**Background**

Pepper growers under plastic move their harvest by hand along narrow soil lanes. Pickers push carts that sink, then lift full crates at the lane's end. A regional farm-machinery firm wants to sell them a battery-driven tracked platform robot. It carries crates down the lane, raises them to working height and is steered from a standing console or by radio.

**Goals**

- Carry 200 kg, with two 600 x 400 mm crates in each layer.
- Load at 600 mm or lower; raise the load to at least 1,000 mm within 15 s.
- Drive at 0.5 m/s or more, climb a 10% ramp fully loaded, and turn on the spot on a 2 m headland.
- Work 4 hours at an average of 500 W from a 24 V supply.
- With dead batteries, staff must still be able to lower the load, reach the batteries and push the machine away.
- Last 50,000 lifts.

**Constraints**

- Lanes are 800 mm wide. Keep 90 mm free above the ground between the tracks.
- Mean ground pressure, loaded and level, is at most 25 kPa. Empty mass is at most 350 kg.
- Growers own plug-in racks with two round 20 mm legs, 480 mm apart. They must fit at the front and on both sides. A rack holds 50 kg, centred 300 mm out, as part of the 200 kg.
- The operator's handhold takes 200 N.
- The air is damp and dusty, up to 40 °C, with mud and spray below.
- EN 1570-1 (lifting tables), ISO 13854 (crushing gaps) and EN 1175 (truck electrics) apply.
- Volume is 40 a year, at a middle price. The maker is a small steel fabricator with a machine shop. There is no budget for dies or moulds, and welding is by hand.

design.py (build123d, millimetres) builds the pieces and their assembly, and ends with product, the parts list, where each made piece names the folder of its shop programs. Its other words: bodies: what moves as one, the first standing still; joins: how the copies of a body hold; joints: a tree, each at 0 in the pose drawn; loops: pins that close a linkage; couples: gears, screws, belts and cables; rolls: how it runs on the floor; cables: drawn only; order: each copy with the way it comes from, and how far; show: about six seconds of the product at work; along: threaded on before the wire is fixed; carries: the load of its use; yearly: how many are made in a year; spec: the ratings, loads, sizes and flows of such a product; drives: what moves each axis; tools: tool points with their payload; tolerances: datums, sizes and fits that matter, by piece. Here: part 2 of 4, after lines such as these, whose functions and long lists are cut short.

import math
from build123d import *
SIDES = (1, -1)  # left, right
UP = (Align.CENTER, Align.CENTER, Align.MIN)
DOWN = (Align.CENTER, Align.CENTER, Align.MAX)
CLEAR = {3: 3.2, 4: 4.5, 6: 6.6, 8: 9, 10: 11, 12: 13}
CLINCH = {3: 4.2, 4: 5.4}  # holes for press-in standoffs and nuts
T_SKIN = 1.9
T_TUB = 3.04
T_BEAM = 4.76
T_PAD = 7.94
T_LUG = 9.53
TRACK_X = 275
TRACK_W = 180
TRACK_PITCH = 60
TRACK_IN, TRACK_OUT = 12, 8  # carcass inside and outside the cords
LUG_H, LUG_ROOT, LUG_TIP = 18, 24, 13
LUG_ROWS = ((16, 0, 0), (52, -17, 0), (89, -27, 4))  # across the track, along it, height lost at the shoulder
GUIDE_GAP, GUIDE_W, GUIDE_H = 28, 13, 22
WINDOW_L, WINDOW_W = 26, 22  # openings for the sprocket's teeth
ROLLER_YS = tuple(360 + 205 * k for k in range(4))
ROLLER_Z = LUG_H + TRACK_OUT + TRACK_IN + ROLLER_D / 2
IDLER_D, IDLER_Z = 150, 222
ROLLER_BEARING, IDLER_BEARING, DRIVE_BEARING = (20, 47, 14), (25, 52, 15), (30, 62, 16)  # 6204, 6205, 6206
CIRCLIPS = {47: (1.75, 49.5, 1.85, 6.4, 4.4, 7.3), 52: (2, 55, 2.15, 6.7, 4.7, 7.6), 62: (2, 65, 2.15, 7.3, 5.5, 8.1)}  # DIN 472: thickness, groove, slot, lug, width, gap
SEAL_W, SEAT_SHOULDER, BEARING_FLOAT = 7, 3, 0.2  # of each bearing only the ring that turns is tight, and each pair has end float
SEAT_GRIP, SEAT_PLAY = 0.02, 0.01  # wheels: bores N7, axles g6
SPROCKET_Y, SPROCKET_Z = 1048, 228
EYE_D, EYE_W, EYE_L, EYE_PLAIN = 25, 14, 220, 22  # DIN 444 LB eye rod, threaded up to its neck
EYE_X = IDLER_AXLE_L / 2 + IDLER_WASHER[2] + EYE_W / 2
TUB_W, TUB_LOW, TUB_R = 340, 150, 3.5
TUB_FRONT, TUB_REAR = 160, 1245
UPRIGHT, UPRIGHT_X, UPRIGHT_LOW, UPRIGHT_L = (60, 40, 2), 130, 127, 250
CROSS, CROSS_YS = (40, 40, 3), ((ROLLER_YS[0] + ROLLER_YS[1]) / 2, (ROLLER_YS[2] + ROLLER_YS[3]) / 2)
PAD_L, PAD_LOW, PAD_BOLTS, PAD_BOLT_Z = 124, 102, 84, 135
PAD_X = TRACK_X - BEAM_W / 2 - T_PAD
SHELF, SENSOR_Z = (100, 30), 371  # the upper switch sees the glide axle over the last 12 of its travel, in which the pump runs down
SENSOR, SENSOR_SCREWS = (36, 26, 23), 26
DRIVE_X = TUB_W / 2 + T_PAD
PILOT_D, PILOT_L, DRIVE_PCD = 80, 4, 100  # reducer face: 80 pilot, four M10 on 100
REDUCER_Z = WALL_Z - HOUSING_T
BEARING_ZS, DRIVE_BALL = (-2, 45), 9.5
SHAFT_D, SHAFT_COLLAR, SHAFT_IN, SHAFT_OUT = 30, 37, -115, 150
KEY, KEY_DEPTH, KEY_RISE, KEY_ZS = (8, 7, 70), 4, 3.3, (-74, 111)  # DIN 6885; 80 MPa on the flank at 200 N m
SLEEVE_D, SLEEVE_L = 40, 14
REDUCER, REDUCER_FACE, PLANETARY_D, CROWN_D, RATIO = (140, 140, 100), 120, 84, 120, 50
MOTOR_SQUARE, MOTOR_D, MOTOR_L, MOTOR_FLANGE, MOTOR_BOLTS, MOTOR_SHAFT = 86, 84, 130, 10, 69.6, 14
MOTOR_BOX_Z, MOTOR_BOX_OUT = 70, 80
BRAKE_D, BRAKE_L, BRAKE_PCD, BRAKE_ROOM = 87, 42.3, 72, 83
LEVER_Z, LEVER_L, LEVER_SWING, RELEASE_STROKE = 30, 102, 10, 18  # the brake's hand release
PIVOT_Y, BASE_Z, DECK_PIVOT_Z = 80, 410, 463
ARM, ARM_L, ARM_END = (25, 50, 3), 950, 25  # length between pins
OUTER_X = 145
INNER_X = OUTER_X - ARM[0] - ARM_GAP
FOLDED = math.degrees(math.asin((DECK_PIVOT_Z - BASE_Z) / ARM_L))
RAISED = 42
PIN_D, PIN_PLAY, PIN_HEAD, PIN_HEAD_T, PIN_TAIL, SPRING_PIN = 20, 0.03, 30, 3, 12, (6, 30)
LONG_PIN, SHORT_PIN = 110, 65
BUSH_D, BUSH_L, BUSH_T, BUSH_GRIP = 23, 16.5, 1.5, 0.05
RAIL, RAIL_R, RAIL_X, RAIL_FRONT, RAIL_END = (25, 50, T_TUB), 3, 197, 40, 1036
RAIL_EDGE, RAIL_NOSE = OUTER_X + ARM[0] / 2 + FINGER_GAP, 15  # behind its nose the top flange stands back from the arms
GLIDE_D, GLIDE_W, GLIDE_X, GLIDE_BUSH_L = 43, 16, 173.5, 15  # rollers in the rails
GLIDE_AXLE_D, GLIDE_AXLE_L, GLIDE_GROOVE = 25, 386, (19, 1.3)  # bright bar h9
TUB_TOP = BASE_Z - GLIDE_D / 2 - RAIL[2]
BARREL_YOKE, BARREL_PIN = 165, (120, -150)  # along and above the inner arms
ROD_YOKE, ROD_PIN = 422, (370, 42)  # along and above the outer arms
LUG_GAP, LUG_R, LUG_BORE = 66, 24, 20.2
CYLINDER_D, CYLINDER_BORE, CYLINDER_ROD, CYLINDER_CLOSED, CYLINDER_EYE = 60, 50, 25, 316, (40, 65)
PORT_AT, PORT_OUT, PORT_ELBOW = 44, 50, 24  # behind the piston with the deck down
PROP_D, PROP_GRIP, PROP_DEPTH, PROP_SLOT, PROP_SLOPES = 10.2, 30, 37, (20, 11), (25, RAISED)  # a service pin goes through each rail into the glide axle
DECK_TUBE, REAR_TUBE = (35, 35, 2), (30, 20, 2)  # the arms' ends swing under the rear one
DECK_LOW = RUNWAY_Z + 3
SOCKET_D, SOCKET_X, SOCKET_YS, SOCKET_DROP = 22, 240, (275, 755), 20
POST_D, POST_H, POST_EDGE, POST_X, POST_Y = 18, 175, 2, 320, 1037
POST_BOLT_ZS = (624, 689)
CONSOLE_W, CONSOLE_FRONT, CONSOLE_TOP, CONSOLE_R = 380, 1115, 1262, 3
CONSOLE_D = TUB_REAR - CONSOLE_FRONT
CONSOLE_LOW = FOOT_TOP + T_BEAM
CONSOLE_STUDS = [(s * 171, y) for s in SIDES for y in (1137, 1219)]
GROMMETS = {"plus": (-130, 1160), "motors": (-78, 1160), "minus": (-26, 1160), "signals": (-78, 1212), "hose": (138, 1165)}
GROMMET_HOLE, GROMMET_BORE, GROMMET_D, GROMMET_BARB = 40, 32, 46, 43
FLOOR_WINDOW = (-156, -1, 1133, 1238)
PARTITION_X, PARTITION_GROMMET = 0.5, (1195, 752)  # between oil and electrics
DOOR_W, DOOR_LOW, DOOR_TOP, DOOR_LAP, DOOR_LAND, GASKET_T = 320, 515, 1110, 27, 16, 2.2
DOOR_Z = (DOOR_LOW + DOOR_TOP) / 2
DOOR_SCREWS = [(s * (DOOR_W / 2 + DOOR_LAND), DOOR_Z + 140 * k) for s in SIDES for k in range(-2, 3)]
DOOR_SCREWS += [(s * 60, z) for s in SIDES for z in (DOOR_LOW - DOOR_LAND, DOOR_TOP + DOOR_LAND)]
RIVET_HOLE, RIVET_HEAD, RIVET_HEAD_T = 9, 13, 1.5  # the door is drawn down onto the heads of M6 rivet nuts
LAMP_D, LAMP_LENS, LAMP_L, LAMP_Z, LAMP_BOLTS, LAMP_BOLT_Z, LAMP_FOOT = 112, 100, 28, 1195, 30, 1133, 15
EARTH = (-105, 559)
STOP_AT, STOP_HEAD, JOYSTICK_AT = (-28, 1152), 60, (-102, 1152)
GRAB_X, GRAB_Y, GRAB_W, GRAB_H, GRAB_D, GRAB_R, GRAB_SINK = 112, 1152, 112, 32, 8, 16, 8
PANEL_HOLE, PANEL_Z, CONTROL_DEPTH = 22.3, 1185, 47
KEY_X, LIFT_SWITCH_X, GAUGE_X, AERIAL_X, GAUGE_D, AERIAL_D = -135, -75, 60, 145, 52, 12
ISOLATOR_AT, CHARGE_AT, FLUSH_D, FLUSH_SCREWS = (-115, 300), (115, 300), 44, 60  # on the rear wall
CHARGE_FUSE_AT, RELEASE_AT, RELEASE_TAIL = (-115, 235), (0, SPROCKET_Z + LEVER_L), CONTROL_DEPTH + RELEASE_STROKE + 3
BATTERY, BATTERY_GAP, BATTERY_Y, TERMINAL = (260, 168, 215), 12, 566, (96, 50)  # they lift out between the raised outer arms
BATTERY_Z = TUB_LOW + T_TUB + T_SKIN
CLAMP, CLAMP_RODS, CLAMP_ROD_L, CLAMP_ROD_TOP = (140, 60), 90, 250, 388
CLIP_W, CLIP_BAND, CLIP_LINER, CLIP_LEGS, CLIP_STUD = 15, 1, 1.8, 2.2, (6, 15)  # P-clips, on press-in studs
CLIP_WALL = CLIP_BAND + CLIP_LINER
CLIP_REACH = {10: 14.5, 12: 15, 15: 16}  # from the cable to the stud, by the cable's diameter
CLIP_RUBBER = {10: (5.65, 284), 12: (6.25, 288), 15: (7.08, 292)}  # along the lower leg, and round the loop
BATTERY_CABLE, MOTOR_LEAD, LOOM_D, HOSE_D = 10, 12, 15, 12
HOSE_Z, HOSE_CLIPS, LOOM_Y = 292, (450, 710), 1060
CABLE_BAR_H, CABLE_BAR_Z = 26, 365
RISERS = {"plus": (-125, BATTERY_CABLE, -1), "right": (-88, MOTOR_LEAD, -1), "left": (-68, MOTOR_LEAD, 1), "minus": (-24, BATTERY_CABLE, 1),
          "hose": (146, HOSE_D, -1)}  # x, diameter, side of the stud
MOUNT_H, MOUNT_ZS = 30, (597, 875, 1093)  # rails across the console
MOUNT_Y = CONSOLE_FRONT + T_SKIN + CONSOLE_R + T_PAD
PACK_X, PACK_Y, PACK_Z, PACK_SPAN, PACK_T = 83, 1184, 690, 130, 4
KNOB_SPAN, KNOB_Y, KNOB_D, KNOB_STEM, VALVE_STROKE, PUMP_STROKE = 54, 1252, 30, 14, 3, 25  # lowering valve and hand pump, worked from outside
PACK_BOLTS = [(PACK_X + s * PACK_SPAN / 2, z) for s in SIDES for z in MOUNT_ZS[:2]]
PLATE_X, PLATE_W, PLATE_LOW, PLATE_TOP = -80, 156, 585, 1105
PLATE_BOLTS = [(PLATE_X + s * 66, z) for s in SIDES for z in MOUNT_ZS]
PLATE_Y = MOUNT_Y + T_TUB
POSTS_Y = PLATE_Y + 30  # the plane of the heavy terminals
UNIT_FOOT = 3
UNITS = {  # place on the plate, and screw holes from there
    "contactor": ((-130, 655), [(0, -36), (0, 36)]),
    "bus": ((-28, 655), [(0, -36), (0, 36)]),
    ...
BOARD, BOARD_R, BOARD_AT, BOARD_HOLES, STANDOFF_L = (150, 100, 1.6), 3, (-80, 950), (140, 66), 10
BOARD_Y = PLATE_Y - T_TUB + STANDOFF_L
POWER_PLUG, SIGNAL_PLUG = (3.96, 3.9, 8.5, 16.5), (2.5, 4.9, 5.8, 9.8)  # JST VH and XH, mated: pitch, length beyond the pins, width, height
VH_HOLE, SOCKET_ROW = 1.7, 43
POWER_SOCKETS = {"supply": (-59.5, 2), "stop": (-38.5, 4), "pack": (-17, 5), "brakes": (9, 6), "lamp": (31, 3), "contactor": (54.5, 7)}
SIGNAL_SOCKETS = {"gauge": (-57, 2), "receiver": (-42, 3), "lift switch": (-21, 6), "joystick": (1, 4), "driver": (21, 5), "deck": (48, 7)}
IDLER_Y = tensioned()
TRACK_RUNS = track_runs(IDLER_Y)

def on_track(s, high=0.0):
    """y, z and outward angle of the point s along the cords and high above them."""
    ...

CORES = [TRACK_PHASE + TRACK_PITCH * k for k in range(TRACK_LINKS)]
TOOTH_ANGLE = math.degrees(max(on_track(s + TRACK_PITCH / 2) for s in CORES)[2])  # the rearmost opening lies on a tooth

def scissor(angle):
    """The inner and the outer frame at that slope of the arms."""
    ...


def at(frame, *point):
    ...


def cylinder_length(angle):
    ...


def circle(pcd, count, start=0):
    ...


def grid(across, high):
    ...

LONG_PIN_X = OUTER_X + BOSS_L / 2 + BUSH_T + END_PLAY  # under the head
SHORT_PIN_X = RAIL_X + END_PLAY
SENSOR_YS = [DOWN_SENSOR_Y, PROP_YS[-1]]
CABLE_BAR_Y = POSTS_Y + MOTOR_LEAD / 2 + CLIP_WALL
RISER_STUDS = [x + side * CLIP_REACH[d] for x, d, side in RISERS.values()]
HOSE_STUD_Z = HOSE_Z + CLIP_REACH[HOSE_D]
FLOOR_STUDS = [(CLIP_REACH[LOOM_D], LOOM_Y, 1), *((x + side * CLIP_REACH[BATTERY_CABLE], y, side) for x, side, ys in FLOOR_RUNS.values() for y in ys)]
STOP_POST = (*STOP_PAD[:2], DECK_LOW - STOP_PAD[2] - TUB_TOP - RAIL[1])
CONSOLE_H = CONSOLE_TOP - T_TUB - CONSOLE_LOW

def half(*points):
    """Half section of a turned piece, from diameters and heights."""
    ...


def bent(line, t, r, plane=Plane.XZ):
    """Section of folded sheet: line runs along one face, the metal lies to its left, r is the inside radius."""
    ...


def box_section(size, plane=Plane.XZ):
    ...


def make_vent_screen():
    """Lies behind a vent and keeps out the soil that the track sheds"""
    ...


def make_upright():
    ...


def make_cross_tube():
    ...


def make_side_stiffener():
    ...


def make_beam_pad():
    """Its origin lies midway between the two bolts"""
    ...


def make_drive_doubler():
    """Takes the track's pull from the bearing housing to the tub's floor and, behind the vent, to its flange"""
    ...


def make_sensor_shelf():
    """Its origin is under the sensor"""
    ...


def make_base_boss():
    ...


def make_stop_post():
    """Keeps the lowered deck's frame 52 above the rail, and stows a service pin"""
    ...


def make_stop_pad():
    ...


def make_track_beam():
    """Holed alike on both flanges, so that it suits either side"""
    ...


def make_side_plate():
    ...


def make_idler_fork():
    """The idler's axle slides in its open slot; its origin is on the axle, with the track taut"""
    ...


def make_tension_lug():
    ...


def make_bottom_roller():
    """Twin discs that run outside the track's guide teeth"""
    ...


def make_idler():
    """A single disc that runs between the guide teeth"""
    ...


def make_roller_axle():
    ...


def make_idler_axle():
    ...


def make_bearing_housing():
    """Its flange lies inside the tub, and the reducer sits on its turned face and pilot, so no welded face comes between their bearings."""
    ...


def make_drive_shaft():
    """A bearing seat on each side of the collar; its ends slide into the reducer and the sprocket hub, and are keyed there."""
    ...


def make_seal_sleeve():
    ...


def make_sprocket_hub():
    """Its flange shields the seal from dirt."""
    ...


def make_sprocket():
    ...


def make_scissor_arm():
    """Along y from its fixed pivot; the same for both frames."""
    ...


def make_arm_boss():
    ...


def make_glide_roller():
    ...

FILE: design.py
# ---------------------------------------------------------------- console


def make_console_shell():
    """Its origin is in the middle of the front's lower edge."""
    w = CONSOLE_W / 2
    with BuildPart() as shell:
        extrude(bent([(-w, CONSOLE_D), (-w, 0), (w, 0), (w, CONSOLE_D)], T_SKIN, CONSOLE_R, Plane.XY), amount=CONSOLE_H)
        with BuildSketch(Plane.XZ):
            with Locations((EARTH[0], EARTH[1] - CONSOLE_LOW), *[(s * LAMP_BOLTS / 2, LAMP_BOLT_Z - CONSOLE_LOW) for s in SIDES]):
                Circle(CLEAR[6] / 2)
            with Locations((0, LAMP_Z - CONSOLE_LOW)):
                Circle(6.5)  # for the lamp's gland
        extrude(amount=-T_SKIN, mode=Mode.SUBTRACT)
    return shell.part


def console_plan():
    """The console from above, from the middle of its front."""
    with BuildSketch() as plan:
        Rectangle(CONSOLE_W, CONSOLE_D, align=(Align.CENTER, Align.MIN))
        fillet(plan.vertices().group_by(Axis.Y)[0], CONSOLE_R + T_SKIN)
    return plan.sketch


def make_console_lid():
    with BuildPart() as lid:
        extrude(console_plan(), amount=T_TUB)
        with Locations(*[(x, y - CONSOLE_FRONT, T_TUB) for x, y in (STOP_AT, JOYSTICK_AT)]):
            Hole(PANEL_HOLE / 2)
        with Locations(*[(GRAB_X + s * GRAB_W / 2, GRAB_Y - CONSOLE_FRONT, T_TUB) for s in SIDES]):
            Hole(GRAB_D / 2 + 0.2)
    return lid.part


def make_console_floor():
    x0, x1, y0, y1 = FLOOR_WINDOW
    with BuildPart() as floor:
        extrude(console_plan(), amount=T_BEAM)
        with BuildSketch():
            with Locations(((x0 + x1) / 2, (y0 + y1) / 2 - CONSOLE_FRONT)):
                RectangleRounded(x1 - x0, y1 - y0, 20)
            with Locations(*[(x, y - CONSOLE_FRONT) for x, y in CONSOLE_STUDS]):
                Circle(5.5)
            with Locations((GROMMETS["hose"][0], GROMMETS["hose"][1] - CONSOLE_FRONT)):
                Circle(GROMMET_D / 2 + 3)
        extrude(amount=T_BEAM, mode=Mode.SUBTRACT)
    return floor.part


def make_console_partition():
    """Walls the power pack off from the electrics; its origin is its lower front corner"""
    front = CONSOLE_FRONT + T_SKIN
    with BuildPart() as wall:
        with BuildSketch():
            Rectangle(CONSOLE_D - 2 * T_SKIN, MOUNT_ZS[1] + MOUNT_H / 2 - CONSOLE_LOW, align=(Align.MIN, Align.MIN))
            with Locations(*[(0, z - CONSOLE_LOW) for z in MOUNT_ZS[:2]]):
                Rectangle(MOUNT_Y - front, MOUNT_H + 1, align=(Align.MIN, Align.CENTER), mode=Mode.SUBTRACT)
            with Locations((PARTITION_GROMMET[0] - front, PARTITION_GROMMET[1] - CONSOLE_LOW)):
                Circle(GROMMET_HOLE / 2, mode=Mode.SUBTRACT)
        extrude(amount=T_SKIN)
    return wall.part


def make_console_back():
    """Door frame and control panel in one"""
    with BuildPart() as back:
        with BuildSketch():
            Rectangle(CONSOLE_W - 2 * T_SKIN, CONSOLE_H, align=(Align.CENTER, Align.MIN))
            with Locations((0, DOOR_LOW - CONSOLE_LOW)):
                RectangleRounded(DOOR_W, DOOR_TOP - DOOR_LOW, 4, align=(Align.CENTER, Align.MIN), mode=Mode.SUBTRACT)
            with Locations(*[(x, z - CONSOLE_LOW) for x, z in DOOR_SCREWS]):
                Circle(RIVET_HOLE / 2, mode=Mode.SUBTRACT)
            for x, d in ((KEY_X, PANEL_HOLE), (LIFT_SWITCH_X, PANEL_HOLE), (GAUGE_X, GAUGE_D + 0.5), (AERIAL_X, AERIAL_D + 0.5)):
                with Locations((x, PANEL_Z - CONSOLE_LOW)):
                    Circle(d / 2, mode=Mode.SUBTRACT)
        extrude(amount=T_SKIN)
    return back.part


def make_mounting_rail():
    """Welded between the console's sides, so that no mass hangs on its flat front"""
    with BuildPart() as rail:
        with BuildSketch():
            Rectangle(CONSOLE_W - 2 * T_SKIN, MOUNT_H)
            with Locations(*[(x, 0) for x, z in PLATE_BOLTS + PACK_BOLTS if z == MOUNT_ZS[0]]):
                Circle(3, mode=Mode.SUBTRACT)  # M6
        extrude(amount=T_PAD)
    return rail.part


def door_outline(hole):
    """Door and gasket, about their middle."""
    with BuildSketch() as flat:
        RectangleRounded(DOOR_W + 2 * DOOR_LAP, DOOR_TOP - DOOR_LOW + 2 * DOOR_LAP, 10)
        with Locations(*[(x, z - DOOR_Z) for x, z in DOOR_SCREWS]):
            Circle(hole / 2, mode=Mode.SUBTRACT)
    return flat.sketch


def make_console_door():
    """It has no vents: the console's 0.8 m2 of sheet shed 60 W, and 110 W of sun, at a rise of 19 K"""
    with BuildPart() as door:
        extrude(door_outline(7), amount=T_SKIN)
        with Locations(*[(s * KNOB_SPAN / 2 - PACK_X, PACK_Z - DOOR_Z, T_SKIN) for s in SIDES]):
            Hole(GROMMET_HOLE / 2)  # for the pack's two knobs
    return door.part


def make_door_gasket():
    """Sponge, drawn free; the door squeezes it by a third"""
    with BuildPart() as gasket:
        with BuildSketch():
            add(door_outline(RIVET_HEAD + 0.5))
            RectangleRounded(DOOR_W + 4, DOOR_TOP - DOOR_LOW + 4, 6, mode=Mode.SUBTRACT)
        extrude(amount=GASKET_T)
    return gasket.part


def make_grab_rail():
    w, low = GRAB_W / 2, -GRAB_SINK
    with BuildPart() as rail:
        with BuildLine(Plane.XZ):
            FilletPolyline((-w, low), (-w, GRAB_H), (w, GRAB_H), (w, low), radius=GRAB_R)
        with BuildSketch(Plane.XY.offset(low)):
            with Locations((-w, 0)):
                Circle(GRAB_D / 2)
        sweep()
    return rail.part


UNIT_SCREWS = [(x + a, z + b) for (x, z), holes in UNITS.values() for a, b in holes]
BOARD_SCREWS = [(BOARD_AT[0] + a, BOARD_AT[1] + b) for a, b in grid(*BOARD_HOLES)]


def make_electrical_plate():
    """Its origin is in the middle of its lower edge"""
    with BuildPart() as plate:
        with BuildSketch():
            RectangleRounded(PLATE_W, PLATE_TOP - PLATE_LOW, 6, align=(Align.CENTER, Align.MIN))
            for holes, d in ((PLATE_BOLTS, 7), (UNIT_SCREWS, CLINCH[4]), (BOARD_SCREWS, CLINCH[3])):
                with Locations(*[(x - PLATE_X, z - PLATE_LOW) for x, z in holes]):
                    Circle(d / 2, mode=Mode.SUBTRACT)
        extrude(amount=T_TUB)
    return plate.part


def make_control_board():
    with BuildPart() as board:
        with BuildSketch():
            RectangleRounded(*BOARD[:2], BOARD_R)
            with Locations(*grid(*BOARD_HOLES)):
                Circle(CLEAR[3] / 2, mode=Mode.SUBTRACT)
            for x, ways in POWER_SOCKETS.values():
                with Locations((x, -SOCKET_ROW)):
                    with GridLocations(POWER_PLUG[0], 0, ways, 1):
                        Circle(VH_HOLE / 2, mode=Mode.SUBTRACT)
        extrude(amount=BOARD[2])
    return board.part


# ---------------------------------------------------------------- bought units


def make_rubber_track():
    """Drawn on its wheels, about its middle plane."""
    with BuildPart() as track:
        with BuildSketch(Plane.YZ):
            for high, mode in ((TRACK_OUT, Mode.ADD), (-TRACK_IN, Mode.SUBTRACT)):
                with BuildLine():
                    s = 0
                    for wheel, _, length, arc in TRACK_RUNS:
                        run = length + arc * wheel[2]
                        a, b, c = (on_track(s + run * k / 2, high)[:2] for k in range(3))
                        Line(a, c) if length else ThreePointArc(a, b, c)
                        s += run
                make_face(mode=mode)
        extrude(amount=TRACK_W / 2, both=True)
        lugs = []
        for s in CORES:
            for side, stagger in ((1, 0), (-1, TRACK_PITCH / 2)):
                rows = []
                for across, along, lost in LUG_ROWS:
                    root, tip = TRACK_OUT - 3, TRACK_OUT + LUG_H - lost
                    corners = ((-LUG_ROOT / 2, root), (LUG_ROOT / 2, root), (LUG_TIP / 2, tip), (-LUG_TIP / 2, tip))
                    rows.append(Wire.make_polygon([(side * across, *on_track(s + stagger + along + a, h)[:2]) for a, h in corners]))
                lugs.append(Solid.make_loft(rows, ruled=True))
        add(lugs)

        def inward(s, high, x=0):
            y, z, out = on_track(s, high)
            return Plane((x, y, z), x_dir=(1, 0, 0), z_dir=(0, -math.cos(out), -math.sin(out)))

        with BuildPart(mode=Mode.PRIVATE) as guide:
            with BuildSketch(Plane.YZ):
                Trapezoid(26, GUIDE_H + 3, 72, align=(Align.CENTER, Align.MIN))
            extrude(amount=GUIDE_W / 2, both=True)
        with Locations(*[inward(s, 3 - TRACK_IN, side * (GUIDE_GAP + GUIDE_W) / 2) for s in CORES for side in SIDES]):
            add(guide.part)
        with Locations(*[inward(s + TRACK_PITCH / 2, 0) for s in CORES]):
            Box(WINDOW_W, WINDOW_L, 3 * TRACK_IN, mode=Mode.SUBTRACT)
    return track.part


def keyed_bore(d, key_w, rise, plane=Plane.XY):
    with BuildSketch(plane) as bore:
        Circle(d / 2)
        Rectangle(d / 2 + rise, key_w, align=(Align.MIN, Align.CENTER))
    return bore.sketch


REDUCER_IN = Plane((0, 0, -REDUCER[2] / 2), x_dir=(0, 1, 0), z_dir=(1, 0, 0))  # the input shaft, from where it meets the output's axis


def make_reducer_case():
    """The mounting face lies on z = 0; the motor stands toward +x."""
    with BuildPart() as case:
        with BuildSketch():
            RectangleRounded(*REDUCER[:2], 24)
        extrude(amount=-REDUCER[2])
        with Locations(REDUCER_IN):
            Cylinder(PLANETARY_D / 2, REDUCER_FACE, align=UP)
        with BuildSketch(REDUCER_IN.offset(REDUCER_FACE)):
            RectangleRounded(MOTOR_SQUARE, MOTOR_SQUARE, 8)
            with Locations(*grid(MOTOR_BOLTS, MOTOR_BOLTS)):
                Circle(3, mode=Mode.SUBTRACT)
        extrude(amount=-MOTOR_FLANGE - 2)
        with Locations((0, 0, -REDUCER[2] / 2)):
            Cylinder(CROWN_D / 2 + 3, REDUCER[2] - 48, mode=Mode.SUBTRACT)  # oil room
            Cylinder(22.55, REDUCER[2], mode=Mode.SUBTRACT)
        with Locations(REDUCER_IN):
            Cylinder(12.55, REDUCER_FACE, align=UP, mode=Mode.SUBTRACT)
        with Locations(REDUCER_IN.offset(REDUCER_FACE)):
            Hole(30, 3)  # centres the motor
        with Locations(REDUCER_IN.offset(REDUCER_FACE - 20)):
            Cylinder(21.05, 12.1, mode=Mode.SUBTRACT)  # seat of the input bearing
        Hole(PILOT_D / 2, 5)
        with Locations(*circle(DRIVE_PCD, 4, 45)):
            Hole(5, 21)
    return case.part


def make_reducer_output():
    with BuildPart() as output:
        with Locations((0, 0, -6)):
            Cylinder(22.5, REDUCER[2] - 6, align=DOWN)
        with Locations((0, 0, -24.2)):
            Cylinder(CROWN_D / 2, 9.3, align=DOWN)  # crown wheel, without its teeth
        with Locations((0, 0, 24.2 - REDUCER[2])):
            Cylinder(25, 5, align=UP)
        extrude(keyed_bore(SHAFT_D, KEY[0], KEY_RISE), amount=-REDUCER[2], mode=Mode.SUBTRACT)
    return output.part


def make_reducer_input():
    with BuildPart() as pinion:
        with Locations((0, 0, -4)):
            Cylinder(12.5, REDUCER_FACE - CROWN_D / 2, align=DOWN)
        with Locations((0, 0, -20)):
            Cylinder(21, 12)  # its bearing
        with Locations((0, 0, CROWN_D / 2 - REDUCER_FACE)):
            Cylinder(16, 22, align=DOWN)  # pinion, without its teeth
        extrude(keyed_bore(MOTOR_SHAFT, 5, 2.3), amount=-32, mode=Mode.SUBTRACT)
    return pinion.part


def make_motor_stator():
    """The flange lies on z = 0; the leads leave the terminal box toward -z."""
    with BuildPart() as motor:
        with BuildSketch():
            RectangleRounded(MOTOR_SQUARE, MOTOR_SQUARE, 8)
            with Locations(*grid(MOTOR_BOLTS, MOTOR_BOLTS)):
                Circle(CLEAR[6] / 2, mode=Mode.SUBTRACT)
        extrude(amount=MOTOR_FLANGE)
        Cylinder(29.98, 2, align=DOWN)
        Cylinder(MOTOR_D / 2, MOTOR_L, align=UP)
        with Locations((0, -MOTOR_BOX_OUT, MOTOR_BOX_Z)):
            Box(54, MOTOR_BOX_OUT - 30, 44, align=(Align.CENTER, Align.MIN, Align.MIN))
        with Locations((0, 0, 20)):
            Cylinder(24.5, MOTOR_L - 40, align=UP, mode=Mode.SUBTRACT)
        Cylinder(MOTOR_SHAFT / 2 + 0.03, 2 * MOTOR_L, mode=Mode.SUBTRACT)
        with Locations(*[(x, y, MOTOR_L) for x, y in circle(BRAKE_PCD, 3, 90)]):
            Hole(2, 10)
    return motor.part


def make_motor_rotor():
    with BuildPart() as rotor:
        with Locations((0, 0, -30)):
            Cylinder(MOTOR_SHAFT / 2, MOTOR_L + 56, align=UP)
        with Locations((0, 0, 20.3)):
            Cylinder(24, MOTOR_L - 40.6, align=UP)
        with Locations((MOTOR_SHAFT / 2 - 0.5, 0, -18), (MOTOR_SHAFT / 2 - 0.5, 0, MOTOR_L + 15)):
            Box(5, 5, 16)  # its two keys
    return rotor.part


def make_brake_body():
    """Closed all round and at its end; it seals against the motor."""
    with BuildPart() as body:
        Cylinder(BRAKE_D / 2, BRAKE_L, align=UP)
        chamfer(body.edges().group_by(Axis.Z)[-1], 0.9)
        with Locations((0, 0, 6)):
            Cylinder(BRAKE_ROOM / 2, 11.2, align=UP, mode=Mode.SUBTRACT)
        with Locations(*circle(BRAKE_PCD, 3, 90)):
            Cylinder(4, 18, align=UP)
            Cylinder(2.15, BRAKE_L, align=UP, mode=Mode.SUBTRACT)
        Cylinder(12.5, BRAKE_L - 4, align=UP, mode=Mode.SUBTRACT)
        with Locations(*[(0, s * BRAKE_D / 2, LEVER_Z) for s in SIDES]):
            Cylinder(3.05, 8, rotation=(90, 0, 0), mode=Mode.SUBTRACT)  # for the lever's pins
    return body.part


def make_brake_lever():
    """A yoke on two pins along z; its handle stands toward +x."""
    r = BRAKE_D / 2 + 2
    with BuildPart() as lever:
        with BuildSketch(Plane.XZ):
            Circle(r + 3)
            Circle(r, mode=Mode.SUBTRACT)
            with Locations((-6, 0)):
                Rectangle(2 * r, 3 * r, align=(Align.MAX, Align.CENTER), mode=Mode.SUBTRACT)
        extrude(amount=5, both=True)
        with Locations(*[(0, 0, s * (r - 1.9)) for s in SIDES]):
            Cylinder(3, 8)
        with Locations(Plane.YZ.offset(r + 1)):
            Cylinder(4, LEVER_L + 5 - r, align=UP)
    return lever.part


def make_brake_armature():
    """Drawn released, on the magnet; its springs and its 0.2 of stroke are left out"""
    with BuildPart() as plate:
        with BuildSketch(Plane.XY.offset(12.2)):
            Circle(BRAKE_ROOM / 2 - 0.5)
            Circle(12.5, mode=Mode.SUBTRACT)
            with Locations(*circle(BRAKE_PCD, 3, 90)):
                Circle(4.2, mode=Mode.SUBTRACT)
        extrude(amount=5)
    return plate.part


def make_brake_disc():
    with BuildPart() as disc:
        with Locations((0, 0, 6.1)):
            Cylinder(31, 6, align=UP)
            Cylinder(12, 18, align=UP)
        extrude(keyed_bore(MOTOR_SHAFT, 5, 2.3), amount=BRAKE_L, mode=Mode.SUBTRACT)
    return disc.part


def make_cylinder_barrel():
    """The rear pin lies along x; the rod points to +y; the port has a burst valve and an elbow toward -x."""
    along = Plane.XZ.rotated((0, 0, 180))
    with BuildPart() as barrel:
        Cylinder(CYLINDER_EYE[0] / 2, CYLINDER_EYE[1], rotation=(0, 90, 0))
        with Locations(along.offset(16)):
            Cylinder(CYLINDER_D / 2, CYLINDER_CLOSED - 62, align=UP)
        with Locations((0, PORT_AT, 0)):
            Cylinder(11, 38, align=DOWN)
        with BuildSketch(Plane.XY.offset(-38)):
            with Locations((0, PORT_AT)):
                RegularPolygon(9.5, 6, major_radius=False)
        extrude(amount=2 * (38 - PORT_OUT))
        with Locations(Plane.YZ * Pos(PORT_AT, -PORT_OUT)):
            Cylinder(7, PORT_ELBOW, align=DOWN)
            Cylinder(3, PORT_ELBOW, align=DOWN, mode=Mode.SUBTRACT)
        with Locations(along.offset(40)):
            Cylinder(CYLINDER_BORE / 2, 190, align=UP, mode=Mode.SUBTRACT)
            Cylinder(CYLINDER_ROD / 2 + 0.05, CYLINDER_CLOSED, align=UP, mode=Mode.SUBTRACT)
        with Locations((0, PORT_AT, 0)):
            Cylinder(3, PORT_OUT, align=DOWN, mode=Mode.SUBTRACT)
        Cylinder(LUG_BORE / 2, CYLINDER_EYE[1], rotation=(0, 90, 0), mode=Mode.SUBTRACT)
    return barrel.part


def make_cylinder_rod():
    """From its eye, toward -y."""
    with BuildPart() as rod:
        Cylinder(CYLINDER_EYE[0] / 2, CYLINDER_EYE[1], rotation=(0, 90, 0))
        with Locations(Plane.XZ):
            Cylinder(CYLINDER_ROD / 2, CYLINDER_CLOSED - 40, align=UP)
        with Locations(Plane.XZ.offset(CYLINDER_CLOSED - 40)):
            Cylinder(CYLINDER_BORE / 2 - 0.05, 40, align=DOWN)
        Cylinder(LUG_BORE / 2, CYLINDER_EYE[1], rotation=(0, 90, 0), mode=Mode.SUBTRACT)
    return rod.part


PACK_OUT = PACK_Y - MOUNT_Y
PACK_ELBOW = (RISERS["hose"][0], POSTS_Y, PACK_Z - 30)


def make_power_pack():
    """Its bracket lies on z = 0; motor above, manifold and valves in the middle, tank below."""
    upright = Plane((0, 0, PACK_OUT), x_dir=(1, 0, 0), z_dir=(0, 1, 0))
    with BuildPart() as pack:
        with BuildSketch():
            with Locations((0, sum(MOUNT_ZS[:2]) / 2 - PACK_Z)):
                RectangleRounded(PACK_SPAN + 22, MOUNT_ZS[1] - MOUNT_ZS[0] + 24, 8)
            with Locations(*[(PACK_X - x, z - PACK_Z) for x, z in PACK_BOLTS]):
                Circle(3.5, mode=Mode.SUBTRACT)
        extrude(amount=PACK_T)
        Box(96, 60, PACK_OUT + 48, align=UP)
        with Locations(upright.offset(30)):
            Cylinder(42, 150, align=UP)
        with Locations(upright.offset(-30)):
            Cylinder(50, 140, align=DOWN)
        rims = pack.edges().filter_by(GeomType.CIRCLE).filter_by(lambda edge: edge.radius > 40).sort_by(Axis.Y)
        fillet([rims[0], rims[-1]], 10)
        with Locations(upright.offset(100) * Pos(52, -20)):
            Cylinder(20, 55, align=UP)  # starter
        with Locations(Plane.YZ.offset(48) * Pos(0, PACK_OUT + 20)):
            Cylinder(17, 28, align=UP)  # coil of the lowering valve
        with Locations((PACK_X - PACK_ELBOW[0], 0, PACK_ELBOW[1] - PACK_Y + PACK_OUT)):
            with Locations((-10, 0, 0)):
                Box(30, 20, 20, align=(Align.MIN, Align.CENTER, Align.CENTER))  # G1/4 elbow, on the side away from the electrics
            Cylinder(9, PACK_Z - PACK_ELBOW[2], rotation=(90, 0, 0), align=UP)
        with Locations(*[(s * KNOB_SPAN / 2, 0, KNOB_Y - MOUNT_Y) for s in SIDES]):
            Cylinder(GROMMET_BORE / 2, PACK_OUT, align=DOWN)  # cartridges of the hand valve and the hand pump
            Cylinder(KNOB_STEM / 2 + 0.03, 2 * PUMP_STROKE, align=DOWN, mode=Mode.SUBTRACT)
    return pack.part


def pack_knob(high):
    """Its stem goes into a cartridge of the pack, whose end is z = 0."""
    with BuildPart() as knob:
        with Locations((0, 0, 12)):
            Cylinder(KNOB_D / 2, high, align=UP)
            fillet(knob.edges().filter_by(GeomType.CIRCLE), 3)
            Cylinder(KNOB_STEM / 2, 12 + 2 * PUMP_STROKE, align=DOWN)
    return knob.part


def make_battery():
    with BuildPart() as battery:
        with BuildSketch():
            RectangleRounded(*BATTERY[:2], 6)
        extrude(amount=BATTERY[2])
        fillet(battery.edges().group_by(Axis.Z)[0], 3)
        with Locations(*[(s * TERMINAL[0], TERMINAL[1], BATTERY[2]) for s in SIDES]):
            Cylinder(10, 2, align=UP)
            Cylinder(3, 24, mode=Mode.SUBTRACT)
    return battery.part


def make_cable_lug():
    with BuildPart() as lug:
        with BuildSketch():
            Circle(8)
            Rectangle(18, 12, align=(Align.MIN, Align.CENTER))
            Circle(3.2, mode=Mode.SUBTRACT)
        extrude(amount=3)
        with Locations(Plane.YZ.offset(14) * Pos(0, 6)):
            Cylinder(6, 16, align=UP)
    return lug.part


def make_main_fuse():
    """A holder that bolts to the battery's post, with the cable's lug on its end."""
    with BuildPart() as fuse:
        with BuildSketch():
            Circle(10)
            Rectangle(20, 20, align=(Align.MIN, Align.CENTER))
            Circle(3.2, mode=Mode.SUBTRACT)
        extrude(amount=3)
        with Locations((16, 0, 0)):
            Box(34, 24, 18, align=(Align.MIN, Align.CENTER, Align.MIN))
    return fuse.part


def unit(name, size, foot):
    """A cased unit on a flange, with the screw holes that the electrical plate has for it."""
    with BuildPart() as case:
        with BuildSketch():
            RectangleRounded(*foot, 3)
            with Locations(*UNITS[name][1]):
                Circle(CLEAR[4] / 2, mode=Mode.SUBTRACT)
        extrude(amount=UNIT_FOOT)
        with BuildSketch():
            RectangleRounded(*size[:2], 3)
        extrude(amount=size[2])
        chamfer(case.edges().group_by(Axis.Z)[-1], 1)
    return case.part


def make_contactor():
    return unit("contactor", (44, 54, 58), (30, 84))


def make_negative_bus():
    return unit("bus", (26, 54, 46), (26, 84))


def make_motor_driver():
    with BuildPart() as driver:
        add(unit("driver", (122, 100, 42), (148, 104)))
        with Locations(*[(x, -56, 30) for x in (-50, -10, 10, 50)]):
            Box(18, 14, 22)  # battery and phase terminals
        with Locations(*[(x, 55, 30) for x in (-30, 0, 30)]):
            Box(24, 12, 14)  # plugs for the Hall leads and the serial line
    return driver.part


def make_control_fuse():
    return unit("fuse", (34, 14, 16), (58, 12))


def make_return_diode():
    return unit("diode", (34, 24, 16), (58, 12))


def make_voltage_converter():
    return unit("converter", (50, 46, 24), (74, 20))


def make_radio_receiver():
    return unit("receiver", (34, 46, 16), (58, 14))


def make_tilt_switch():
    return unit("tilt", (50, 20, 20), (74, 12))


def socket(size, ways):
    """A latched header and its keyed plug, drawn mated as one piece"""
    pitch, beyond, w, high = size
    with BuildPart() as plug:
        Box(pitch * (ways - 1) + beyond, w, high, align=UP)
        with Locations((0, w / 2, high / 2)):
            Box(4, 2, high / 2)
    return plug.part


def make_deck_switch():
    with BuildPart() as switch:
        Box(*SENSOR, align=UP)
        fillet(switch.edges().filter_by(Axis.Z), 3)
        with GridLocations(SENSOR_SCREWS, 0, 2, 1):
            with Locations((0, 0, SENSOR[2])):
                CounterBoreHole(CLEAR[4] / 2, 3.9, 5)
    return switch.part


def make_lamp_body():
    """Its back lies on z = 0; the foot hangs toward -y."""
    with BuildPart() as lamp:
        revolve(half((0, -8), (12, -8), (12, 0), (70, 0), (LAMP_D - 8, 14), (LAMP_D, 20), (LAMP_D, LAMP_L), (LAMP_LENS, LAMP_L), (LAMP_LENS, LAMP_L - 4), (0, LAMP_L - 4)), Axis.Z)
        with BuildSketch():
            with Locations((0, LAMP_BOLT_Z - LAMP_Z - 9)):
                RectangleRounded(LAMP_BOLTS + 18, 44, 8, align=(Align.CENTER, Align.MIN))
            with Locations(*[(s * LAMP_BOLTS / 2, LAMP_BOLT_Z - LAMP_Z) for s in SIDES]):
                Circle(CLEAR[6] / 2, mode=Mode.SUBTRACT)
        extrude(amount=LAMP_FOOT)
    return lamp.part


def make_lamp_lens():
    with BuildPart() as lens:
        with Locations((0, 0, LAMP_L - 4)):
            Cylinder(LAMP_LENS / 2, 6, align=UP)
        fillet(lens.edges().group_by(Axis.Z)[-1], 1.9)
    return lens.part


def panel_head(collar, high, well):
    """Collar, M22 barrel and contacts of a one-piece panel control; the panel's front is z = 0."""
    with BuildPart() as head:
        Cylinder(collar / 2, high, align=UP)
        fillet(head.edges().group_by(Axis.Z)[-1], 1.2)
        Cylinder(11, 13, align=DOWN)
        Cylinder(10, CONTROL_DEPTH, align=DOWN)
        with Locations((0, 0, high)):
            Hole(9.15, well)
    return head.part


def make_panel_nut(d=22):
    with BuildPart() as nut:
        Cylinder(d / 2 + 3.5, 6, align=UP)
        with PolarLocations(d / 2 + 3.5, 6):
            Cylinder(1.4, 6, align=UP, mode=Mode.SUBTRACT)
        Cylinder(d / 2, 6, align=UP, mode=Mode.SUBTRACT)
    return nut.part


def make_stop_mushroom():
    with BuildPart() as head:
        with Locations((0, 0, 28)):
            Cylinder(STOP_HEAD / 2, 13, align=UP)
        fillet(head.edges().group_by(Axis.Z)[-1], 10)
        fillet(head.edges().group_by(Axis.Z)[0], 1.5)
        with Locations((0, 0, 16)):
            Cylinder(13, 13, align=UP)
        with Locations((0, 0, 5)):
            Cylinder(9.1, 12, align=UP)
    return head.part


def make_joystick_lever():
    with BuildPart() as lever:
        with Locations((0, 0, 9)):
            Sphere(9.1)
            Cylinder(3.5, 30, align=UP)
        with Locations((0, 0, 32)):
            Cylinder(7.5, 18, align=UP)
        fillet(lever.edges().group_by(Axis.Z)[-1], 5)
    return lever.part


def make_switch_knob(blade):
    with BuildPart() as knob:
        with Locations((0, 0, 1)):
            Cylinder(9.1, 10, align=UP)
        with BuildSketch(Plane.XY.offset(11)):
            RectangleRounded(blade[0], blade[1], blade[0] / 2 - 0.1)
        extrude(amount=blade[2])
    return knob.part


def make_release_body():
    with BuildPart() as body:
        add(panel_head(29.7, 10, 9))
        Cylinder(4.05, 2 * CONTROL_DEPTH, mode=Mode.SUBTRACT)
    return body.part


def make_release_handle():
    """The two release wires are clamped in its tail."""
    with BuildPart() as handle:
        with Locations((0, 0, 1)):
            Cylinder(9.1, 24, align=UP)
            Cylinder(4, 1 + RELEASE_TAIL, align=DOWN)
        with BuildSketch(Plane.XY.offset(25)):
            SlotOverall(70, 20)
        extrude(amount=10)
        fillet(handle.edges().group_by(Axis.Z)[-1], 3)
    return handle.part


def make_charge_fuse():
    with BuildPart() as holder:
        add(panel_head(29.7, 10, 9))
        Cylinder(11, 18, align=UP)  # screw cap
    return holder.part


def make_battery_gauge():
    with BuildPart() as gauge:
        Cylinder(GAUGE_D / 2 + 3, 5, align=UP)
        fillet(gauge.edges().group_by(Axis.Z)[-1], 2)
        Cylinder(GAUGE_D / 2, 32, align=DOWN)
    return gauge.part


def make_aerial():
    with BuildPart() as aerial:
        Cylinder(11, 5, align=UP)
        Cylinder(8, 33, align=UP)
        fillet(aerial.edges().group_by(Axis.Z)[-1], 5)
        Cylinder(AERIAL_D / 2, 12, align=DOWN)
    return aerial.part


def flush_unit(handle):
    """A round unit on a flange with two screws, sunk into the rear wall."""
    with BuildPart() as body:
        with BuildSketch():
            RectangleRounded(FLUSH_SCREWS + 14, FLUSH_D + 12, 10)
            with GridLocations(FLUSH_SCREWS, 0, 2, 1):
                Circle(CLEAR[4] / 2, mode=Mode.SUBTRACT)
        extrude(amount=UNIT_FOOT)
        Cylinder(FLUSH_D / 2, 36, align=DOWN)
        Cylinder(FLUSH_D / 2, 10, align=UP)
        with BuildSketch(Plane.XY.offset(10)):
            SlotOverall(FLUSH_D - 2, handle[0], rotation=90)
        extrude(amount=handle[1])
    return body.part


# ---------------------------------------------------------------- standard parts

FLANGE_BOLTS = {6: (10, 6.6, 14.2, 1.1), 8: (13, 8.1, 18, 1.2), 10: (15, 9.2, 22.3, 1.5), 12: (16, 11.5, 26.6, 1.8)}  # DIN 6921: flats, height, flange, its edge
FLANGE_NUTS = {6: (10, 6, 14.2, 1.1), 8: (13, 8, 17.9, 1.2), 10: (15, 10, 21.8, 1.5), 12: (18, 12, 26, 1.8)}  # DIN 6923


def flanged_hexagon(flats, high, flange, edge):
    with BuildPart() as head:
        with BuildSketch():
            RegularPolygon(flats / 2, 6, major_radius=False)
        extrude(amount=high)
        revolve(half((0, 0), (flange, 0), (flange, edge), (flats - 1, edge + 0.22 * (flange - flats)), (0, edge + 0.22 * (flange - flats))), Axis.Z)
    return head.part


def shank(d, length):
    return half((0, 0), (d, 0), (d, 0.6 - length), (d - 1.2, -length), (0, -length))


def make_flange_bolt(d, length):
    with BuildPart() as bolt:
        add(flanged_hexagon(*FLANGE_BOLTS[d]))
        revolve(shank(d, length), Axis.Z)
    return bolt.part


def make_flange_nut(d):
    with BuildPart() as nut:
        add(flanged_hexagon(*FLANGE_NUTS[d]))
        Cylinder(d / 2, 3 * d, mode=Mode.SUBTRACT)
    return nut.part

def make_hex_nut(d, flats, high):
    with BuildPart() as nut:
        with BuildSketch():
            RegularPolygon(flats / 2, 6, major_radius=False)
            Circle(d / 2, mode=Mode.SUBTRACT)
        extrude(amount=high)
    return nut.part


def make_socket_screw(d, length, button=False):
    head, high, key = {(3, False): (5.5, 3, 2.5), (4, False): (7, 4, 3), (6, False): (10, 6, 5), (6, True): (10.5, 3.3, 4)}[d, button]
    with BuildPart() as screw:
        Cylinder(head / 2, high, align=UP)
        fillet(screw.edges().group_by(Axis.Z)[-1], 2.6 if button else d / 10)
        revolve(shank(d, length), Axis.Z)
        with BuildSketch(Plane.XY.offset(high)):
            RegularPolygon(key / 2, 6, major_radius=False)
        extrude(amount=-0.55 * high, mode=Mode.SUBTRACT)
    return screw.part


def make_ring(bore, outside, high):
    """Washers, spacers, standoffs and the rings of bearings."""
    with BuildPart() as ring:
        Cylinder(outside / 2, high, align=UP)
        Cylinder(bore / 2, high, align=UP, mode=Mode.SUBTRACT)
    return ring.part


def bearing_rings(size):
    bore, outside, width = size
    race = round(bore + 0.32 * (outside - bore), 1)
    return make_ring(bore, race, width), make_ring(race + 0.1, outside, width)


def drive_bearing_rings():
    """The balls, drawn as one ring on the inner race, hold the sliding outer ring endwise"""
    bore, outside, width = DRIVE_BEARING
    for plain, r, mode in zip(bearing_rings(DRIVE_BEARING), (DRIVE_BALL / 2, DRIVE_BALL / 2 + 0.05), (Mode.ADD, Mode.SUBTRACT)):
        with BuildPart() as ring:
            add(plain)
            with Locations((0, 0, width / 2)):
                Torus((bore + outside) / 4, r, mode=mode)
        yield ring.part


def make_clinch_nut(d, outside, high):
    with BuildPart() as nut:
        Cylinder(outside / 2, high, align=UP)
        Cylinder(CLINCH[d] / 2, 0.9, align=DOWN)
        Cylinder(d / 2, 4 * high, mode=Mode.SUBTRACT)
    return nut.part


def make_rivet_nut():
    """Drawn as supplied, without the collar that its neck folds to behind the sheet"""
    with BuildPart() as nut:
        Cylinder(RIVET_HEAD / 2, RIVET_HEAD_T, align=UP)
        Cylinder(RIVET_HOLE / 2 - 0.05, 14, align=DOWN)
        chamfer(nut.edges().group_by(Axis.Z)[0], 0.4)
        Cylinder(3, 30, mode=Mode.SUBTRACT)
        Cylinder(3.6, 15, mode=Mode.SUBTRACT)  # the neck
    return nut.part


def make_stud(d, length, flange=0):
    """A press-in stud from the sheet's far face, or a weld stud on its flange."""
    with BuildPart() as stud:
        Cylinder(d / 2, length, align=UP)
        chamfer(stud.edges().group_by(Axis.Z)[-1], 0.6)
        if flange:
            Cylinder(flange / 2, 1, align=UP)
    return stud.part


def make_clamp_rod():
    with BuildPart() as rod:
        Cylinder(4, CLAMP_ROD_L, align=DOWN)
        chamfer(rod.edges().filter_by(GeomType.CIRCLE), 0.6)
    return rod.part


def make_eye_rod():
    """The eye lies on z = 0; the thread runs along x."""
    with BuildPart() as rod:
        Cylinder(EYE_D / 2, EYE_W)
        with Locations(Plane.YZ):
            Cylinder(6, EYE_L, align=UP)
        Cylinder(6.15, EYE_W, mode=Mode.SUBTRACT)
    return rod.part


def make_lashing_eye():
    with BuildPart() as eye:
        revolve(shank(10, 17), Axis.Z)
        revolve(half((0, 0), (25, 0), (25, 3.6), (6, 8), (0, 8)), Axis.Z)
        with Locations(Location((0, 0, 22.5), (90, 0, 0))):
            Torus(17.5, 5)
    return eye.part


def make_bore_circlip(bore):
    t, groove, _, lug, b, gap = CIRCLIPS[bore]
    outer, across = groove / 2, gap / 2 + 2.5
    down = math.sqrt((outer - lug + 2.5) ** 2 - across**2)
    with BuildPart() as ring:
        with BuildSketch():
            Circle(outer)
            with Locations((0, -0.2 * b)):
                Circle(outer - 0.8 * b, mode=Mode.SUBTRACT)
            with Locations((-across, -down), (across, -down)):
                Circle(3)
                Circle(1.25, mode=Mode.SUBTRACT)  # for the pliers
            Rectangle(gap, groove, align=(Align.CENTER, Align.MAX), mode=Mode.SUBTRACT)
        extrude(amount=t)
    return ring.part


def make_shaft_circlip():
    inner = GLIDE_GROOVE[0] / 2
    with BuildPart() as ring:
        with BuildSketch():
            with Locations((0, 0.5)):
                Circle(inner + 2.1)
            with Locations((-3.8, -10.9), (3.8, -10.9)):
                Circle(2.2)
                Circle(1, mode=Mode.SUBTRACT)  # for the pliers
            Circle(inner, mode=Mode.SUBTRACT)
            Rectangle(3.6, 30, align=(Align.CENTER, Align.MAX), mode=Mode.SUBTRACT)
        extrude(amount=1.2)
    return ring.part


def make_shaft_seal(d, outside):
    """Double-lip seal, its lips spread to a shaft of d; the dirt side lies on z = 0."""
    w = SEAL_W
    with BuildPart() as seal:
        revolve(half((outside, 0), (outside, w), (outside - 4, w), (outside - 4, 2), (d + 5, 2), (d + 5, w - 0.4), (d + 3, w - 0.4), (d, 5.2), (d, 4.8), (d + 2.8, 2), (d, 0.7), (d, 0.3), (d + 3, 0)), Axis.Z)
    return seal.part


def make_parallel_key():
    with BuildPart() as key:
        with BuildSketch():
            SlotOverall(KEY[2], KEY[0])
        extrude(amount=KEY[1])
        chamfer(key.faces().sort_by(Axis.Z)[0].edges() + key.faces().sort_by(Axis.Z)[-1].edges(), 0.3)
    return key.part


def make_pivot_bush():
    with BuildPart() as bush:
        Cylinder((BUSH_D + BUSH_GRIP) / 2, BUSH_L - BUSH_T, align=DOWN)
        chamfer(bush.edges().group_by(Axis.Z)[0], 0.4)
        Cylinder(15, BUSH_T, align=UP)
        Cylinder(PIN_D / 2, 2 * BUSH_L, mode=Mode.SUBTRACT)
    return bush.part


def make_glide_bush():
    with BuildPart() as bush:
        Cylinder((BUSH_D + BUSH_GRIP) / 2, GLIDE_BUSH_L)
        chamfer(bush.edges().filter_by(GeomType.CIRCLE), 0.4)
        Cylinder(PIN_D / 2, GLIDE_BUSH_L, mode=Mode.SUBTRACT)
    return bush.part


def make_spring_pin(d, length):
    """As fitted, closed to its hole's size."""
    with BuildPart() as pin:
        Cylinder(d / 2, length, align=DOWN)
        chamfer(pin.edges().filter_by(GeomType.CIRCLE), 1.3, 0.6)
        Cylinder(d / 2 - 1.2, length, align=DOWN, mode=Mode.SUBTRACT)
        with Locations((0, -d / 2, 0)):
            Box(0.72, d, length, align=DOWN, mode=Mode.SUBTRACT)
    return pin.part


def make_clevis_pin():
    with BuildPart() as pin:
        revolve(half((0, 5), (26, 5), (30, 3), (30, 0), (PIN_D, 0), (PIN_D, -96), (PIN_D - 3.2, -100), (0, -100)), Axis.Z)
        with Locations(Plane.YZ * Pos(0, -92)):
            Cylinder(2.5, PIN_D, mode=Mode.SUBTRACT)
    return pin.part


def make_split_pin():
    """Drawn as supplied, though its legs are opened after fitting"""
    with BuildPart() as pin:
        Cylinder(2.25, 32, align=DOWN)
        with Locations(Plane.XZ * Pos(0, 4)):
            Cylinder(4.5, 4.5)
            Cylinder(2.25, 4.5, mode=Mode.SUBTRACT)
        with Locations((0, 0, -2)):
            Box(0.1, 5, 30, align=DOWN, mode=Mode.SUBTRACT)
    return pin.part


def make_service_pin():
    with BuildPart() as pin:
        revolve(shank(10, PROP_GRIP + 9.5), Axis.Z)
        Cylinder(7, 3, align=UP)
        Box(5, 9, 13, align=UP)
        with Locations((0, 3.7, -PROP_GRIP - 2)):
            Sphere(2)
        with Locations(Plane.XZ * Pos(0, 21.5)):
            Torus(11.5, 1)
    return pin.part


def make_tube_plug():
    (w, h, wall), grip = UPRIGHT, 0.06
    with BuildPart() as plug:
        with BuildSketch():
            RectangleRounded(w, h, 2 * wall)
        extrude(amount=5)
        fillet(plug.edges().group_by(Axis.Z)[-1], 2)
        extrude(box_section((w - 2 * wall + grip, h - 2 * wall + grip, wall / 2), Plane.XY), amount=-17)
    return plug.part


def make_clip_band(d):
    """A P-clip, drawn closed; the cable runs along y above x = 0."""
    t, end = CLIP_BAND, CLIP_REACH[d] + CLIP_W / 2
    r, bend, upper = d / 2 + CLIP_LINER + t / 2, 1.5 + t / 2, CLIP_LEGS - t / 2
    fall = math.degrees(math.asin((r + t / 2 - upper - bend) / (r + bend)))
    knee = (r + bend) * math.cos(math.radians(fall))
    with BuildPart() as band:
        with BuildLine(Plane.XZ) as path:
            Line((end, t / 2), (0, t / 2))
            CenterArc((0, r + t / 2), r, -90, -270 - fall)
            CenterArc((knee, upper + bend), bend, 180 - fall, 90 + fall)
            Line((knee, upper), (end, upper))
        with BuildSketch(Plane((end, 0, t / 2), x_dir=(0, 1, 0), z_dir=(-1, 0, 0))):
            Rectangle(CLIP_W, t)
        sweep(path=path.line)
        with Locations((CLIP_REACH[d], 0)):
            Cylinder(3.2, 10, mode=Mode.SUBTRACT)
        fillet(band.edges().filter_by(Axis.Z).group_by(Axis.X)[-1], 0.4 * CLIP_W)
    return band.part


def make_clip_liner(d):
    run, arc = CLIP_RUBBER[d]
    with BuildPart() as liner:
        with BuildSketch(Plane.YZ) as channel:
            with Locations((0, (CLIP_WALL - 0.8) / 2)):
                Rectangle(CLIP_W + 2.4, CLIP_WALL + 0.8)
            with Locations((0, CLIP_BAND / 2)):
                Rectangle(CLIP_W + 0.1, CLIP_BAND + 0.1, mode=Mode.SUBTRACT)
            with Locations((0, -0.5)):
                Rectangle(CLIP_W - 4, 1.2, mode=Mode.SUBTRACT)
        extrude(amount=run)
        revolve(channel.sketch, axis=Axis((0, 0, d / 2 + CLIP_WALL), (0, 1, 0)), revolution_arc=arc)
        split(bisect_by=Plane.XY)  # the nut presses the lips flat
    return liner.part


def make_grommet(t):
    """Its coned barb is pushed through the plate"""
    bore, hole, d = GROMMET_BORE, GROMMET_HOLE, GROMMET_D
    with BuildPart() as grommet:
        revolve(half((bore, 2.2), (d, 2.2), (d, 0), (hole, 0), (hole, -t), (GROMMET_BARB, -t), (hole - 1, -t - 4), (bore, -t - 4)), Axis.Z)
    return grommet.part


# ---------------------------------------------------------------- places

X, Y, Z = Vector(1, 0, 0), Vector(0, 1, 0), Vector(0, 0, 1)
FLIP, ACROSS = Rot(180, 0, 0), Rot(0, 0, 90)


def front(x, y, z):
    """Local z points forward, local y up."""
    return Location(Plane((x, y, z), x_dir=X, z_dir=-Y))


def rear(x, y, z):
    """Local z points rearward, local y up."""
    return Location(Plane((x, y, z), x_dir=-X, z_dir=Y))


def outward(side, x, y, z, clock=Z):
    """Local z points out to that side."""
    return Location(Plane((side * x, y, z), x_dir=clock, z_dir=side * X))


def lengthwise(side, x, t, y, z):
    """A plate of thickness t that stands along y, its inner face x from the middle."""
    return Location(Plane((side * (x + t / 2) - t / 2, y, z), x_dir=Y, z_dir=X))


def up(z):
    return Pos(0, 0, z)


def ends(frames, z):
    """Both ends of each wheel or boss, looking out."""
    return [frame * turn * up(z) for frame in frames for turn in (Location(), FLIP)]


def pattern(frames, points, z):
    return [frame * Pos(x, y, z) for frame in frames for x, y in points]


ROLLERS = [outward(s, TRACK_X, y, ROLLER_Z) for s in SIDES for y in ROLLER_YS]
IDLERS = [outward(s, TRACK_X, IDLER_Y, IDLER_Z) for s in SIDES]
EYE_XS = [s * (TRACK_X + k * EYE_X) for s in SIDES for k in SIDES]
BEAM_BOLTS = [outward(s, PAD_X, y + k * PAD_BOLTS / 2, PAD_BOLT_Z) for s in SIDES for y in CROSS_YS for k in SIDES]
DRIVES = [outward(s, DRIVE_X, SPROCKET_Y, SPROCKET_Z, -Y) for s in SIDES]
SHAFTS = [drive * Rot(0, 0, 180 + s * TOOTH_ANGLE) for s, drive in zip(SIDES, DRIVES)]
REDUCER_SEAT = up(REDUCER_Z)
MOTORS = [drive * REDUCER_SEAT * Location(REDUCER_IN.offset(REDUCER_FACE)) for drive in DRIVES]
BRAKES = [motor * up(MOTOR_L) for motor in MOTORS]
LEVERS = [outward(1, *at(brake, 0, 0, LEVER_Z)) for brake in BRAKES]
KEY_SEATS = [Location(Plane((SHAFT_D / 2 - KEY_DEPTH, 0, z), x_dir=Z, z_dir=X)) for z in KEY_ZS]

INNER, OUTER = scissor(FOLDED)
BARREL_AT, ROD_AT = Vector(at(INNER, 0, *BARREL_PIN)), Vector(at(OUTER, 0, *ROD_PIN))
RAM = (ROD_AT - BARREL_AT).normalized()
BARREL, ROD = (Location(Plane(pin, x_dir=X, z_dir=X.cross(RAM))) for pin in (BARREL_AT, ROD_AT))
STROKE = round(cylinder_length(RAISED) - cylinder_length(FOLDED), 1)
ARMS = [frame * Pos(s * x, 0, 0) for frame, x in ((INNER, INNER_X), (OUTER, OUTER_X)) for s in SIDES]
ARM_BOSSES = [OUTER * outward(s, OUTER_X, y, 0) for y in (ARM_L / 2, 0) for s in SIDES]
GLIDES = [frame * outward(s, GLIDE_X, ARM_L, 0) for frame in (OUTER, INNER) for s in SIDES]
CLEVISES = [frame * outward(1, LUG_GAP / 2 + T_LUG, *pin) for frame, pin in ((INNER, BARREL_PIN), (OUTER, ROD_PIN))]
DECK_PIN_WAY = Z.rotate(Axis.X, 30)  # lets the spring pins be driven past the base pivot
BASE_PINS = [INNER * outward(s, SHORT_PIN_X, 0, 0) for s in SIDES]
LONG_PINS = [INNER * outward(s, LONG_PIN_X, ARM_L / 2, 0) for s in SIDES] + [outward(s, LONG_PIN_X, PIVOT_Y, DECK_PIVOT_Z, DECK_PIN_WAY) for s in SIDES]
SPRING_PINS = [pin * up(PIN_TAIL - length) * Rot(0, 90, 0) for pins, length in ((BASE_PINS, SHORT_PIN), (LONG_PINS, LONG_PIN)) for pin in pins]
RAIL_Z, DECK_TUBE_Z = TUB_TOP + RAIL[1] / 2, DECK_LOW + DECK_TUBE[1] / 2
STOP_POSTS = [Pos(s * (RAIL_EDGE + STOP_POST[0] / 2), SOCKET_YS[1], TUB_TOP + RAIL[1] + STOP_POST[2] / 2) for s in SIDES]
POST_BOLTS = [outward(1, POST_X, POST_Y, z) for z in POST_BOLT_ZS]
UPRIGHTS = [Pos(s * UPRIGHT_X, TUB_FRONT - UPRIGHT[1] / 2, UPRIGHT_LOW + UPRIGHT_L / 2) for s in SIDES]
SENSORS = [Pos(s * INNER_X, y, SENSOR_Z) * Rot(0, 0, 90 + 90 * s) for s, y in zip(SIDES, SENSOR_YS)]

BATTERIES = [Pos(0, BATTERY_Y - s * (BATTERY[1] + BATTERY_GAP) / 2, BATTERY_Z) * Rot(0, 0, 90 - 90 * s) for s in SIDES]
LINK_A, MINUS, PLUS, LINK_B = pattern(BATTERIES, [(s * TERMINAL[0], TERMINAL[1]) for s in SIDES], BATTERY[2] + 2)
LUGS = [LINK_A * ACROSS, LINK_B * ACROSS, MINUS]
MAIN_FUSE = PLUS * Rot(0, 0, -90)
CLAMP_AT = [Pos(s * CLAMP_RODS / 2, BATTERY_Y, 0) for s in SIDES]
FLOOR_CLIPS = [Pos(x, y, TUB_LOW + T_TUB) * Rot(0, 0, 90 - 90 * side) for x, y, side in FLOOR_STUDS]
HOSE_CLIP_AT = [outward(-1, T_TUB - TUB_W / 2, y, HOSE_STUD_Z) for y in HOSE_CLIPS]
RISER_CLIPS = [front(x, CABLE_BAR_Y, CABLE_BAR_Z) * Rot(0, 0, 90 - 90 * side) for x, (*_, side) in zip(RISER_STUDS, RISERS.values())]
CLIPS = [*((place, T_TUB) for place in FLOOR_CLIPS + HOSE_CLIP_AT), *((place, T_BEAM) for place in RISER_CLIPS)]  # at the stud, and its sheet
CLIPS_BY_SIZE = {LOOM_D: FLOOR_CLIPS[:1], MOTOR_LEAD: HOSE_CLIP_AT + RISER_CLIPS[1:3] + RISER_CLIPS[4:], BATTERY_CABLE: FLOOR_CLIPS[1:] + RISER_CLIPS[::3]}
LARGE_CLIPS, MIDDLE_CLIPS, SMALL_CLIPS = ([place * Pos(-CLIP_REACH[d], 0, 0) for place in places] for d, places in CLIPS_BY_SIZE.items())

INSIDE = CONSOLE_FRONT + T_SKIN  # of the console's front
PACK = rear(PACK_X, MOUNT_Y, PACK_Z)
VALVE_KNOB, PUMP_KNOB = (rear(PACK_X - s * KNOB_SPAN / 2, KNOB_Y, PACK_Z) for s in SIDES)
DOOR_FACE = TUB_REAR + RIVET_HEAD_T + T_SKIN
SHEET_GROMMETS = [outward(-1, -PARTITION_X, *PARTITION_GROMMET), *(knob * up(DOOR_FACE - KNOB_Y) for knob in (VALVE_KNOB, PUMP_KNOB))]
LAMP = front(0, CONSOLE_FRONT, LAMP_Z)
LAMP_HOLES = [(s * LAMP_BOLTS / 2, LAMP_BOLT_Z - LAMP_Z) for s in SIDES]
STOP, JOYSTICK = (Pos(x, y, CONSOLE_TOP) for x, y in (STOP_AT, JOYSTICK_AT))
KEY_SWITCH, LIFT_SWITCH, GAUGE, AERIAL = (rear(x, TUB_REAR, PANEL_Z) for x in (KEY_X, LIFT_SWITCH_X, GAUGE_X, AERIAL_X))
ISOLATOR, CHARGE, CHARGE_FUSE, RELEASE = (rear(x, TUB_REAR, z) for x, z in (ISOLATOR_AT, CHARGE_AT, CHARGE_FUSE_AT, RELEASE_AT))
CONTROLS = [(STOP, T_TUB), (JOYSTICK, T_TUB), (KEY_SWITCH, T_SKIN), (LIFT_SWITCH, T_SKIN), (CHARGE_FUSE, T_BEAM), (RELEASE, T_BEAM)]
ON_PLATE = {name: rear(x, PLATE_Y, z) for name, ((x, z), _) in UNITS.items()}
ON_BOARD = rear(BOARD_AT[0], BOARD_Y, BOARD_AT[1])
POWER_AT = {ways: ON_BOARD * Pos(x, -SOCKET_ROW, BOARD[2]) for x, ways in POWER_SOCKETS.values()}
SIGNAL_AT = {ways: ON_BOARD * Pos(x, SOCKET_ROW, BOARD[2]) for x, ways in SIGNAL_SOCKETS.values()}

if __name__ == "__main__":
    upright, plug, cross_tube, stiffener = make_upright(), make_tube_plug(), make_cross_tube(), make_side_stiffener()
    beam_pad, doubler, shelf, base_boss = make_beam_pad(), make_drive_doubler(), make_sensor_shelf(), make_base_boss()
    stop_post, stop_pad, service_pin, lashing_eye = make_stop_post(), make_stop_pad(), make_service_pin(), make_lashing_eye()
    screen, grommet, sheet_grommet = make_vent_screen(), make_grommet(T_BEAM), make_grommet(T_SKIN)
    beam, side_plate, fork, tension_lug, track = make_track_beam(), make_side_plate(), make_idler_fork(), make_tension_lug(), make_rubber_track()
    roller, roller_axle, idler, idler_axle, eye_rod = make_bottom_roller(), make_roller_axle(), make_idler(), make_idler_axle(), make_eye_rod()
    roller_rings, idler_rings, drive_rings = bearing_rings(ROLLER_BEARING), bearing_rings(IDLER_BEARING), list(drive_bearing_rings())
    roller_clip, idler_clip, drive_clip = (make_bore_circlip(bore) for bore in CIRCLIPS)
    roller_seal, idler_seal = (make_shaft_seal(d - SEAT_PLAY, outside) for d, outside, _ in (ROLLER_BEARING, IDLER_BEARING))
    drive_seal = make_shaft_seal(SLEEVE_D, DRIVE_BEARING[1] + SEAT_GRIP)
    housing, shaft, sleeve, hub, sprocket, key = make_bearing_housing(), make_drive_shaft(), make_seal_sleeve(), make_sprocket_hub(), make_sprocket(), make_parallel_key()
    reducer, output, pinion, stator, rotor = make_reducer_case(), make_reducer_output(), make_reducer_input(), make_motor_stator(), make_motor_rotor()
    brake, armature, brake_disc, brake_lever = make_brake_body(), make_brake_armature(), make_brake_disc(), make_brake_lever()
    arm, arm_boss, bush, glide_roller = make_scissor_arm(), make_arm_boss(), make_pivot_bush(), make_glide_roller()
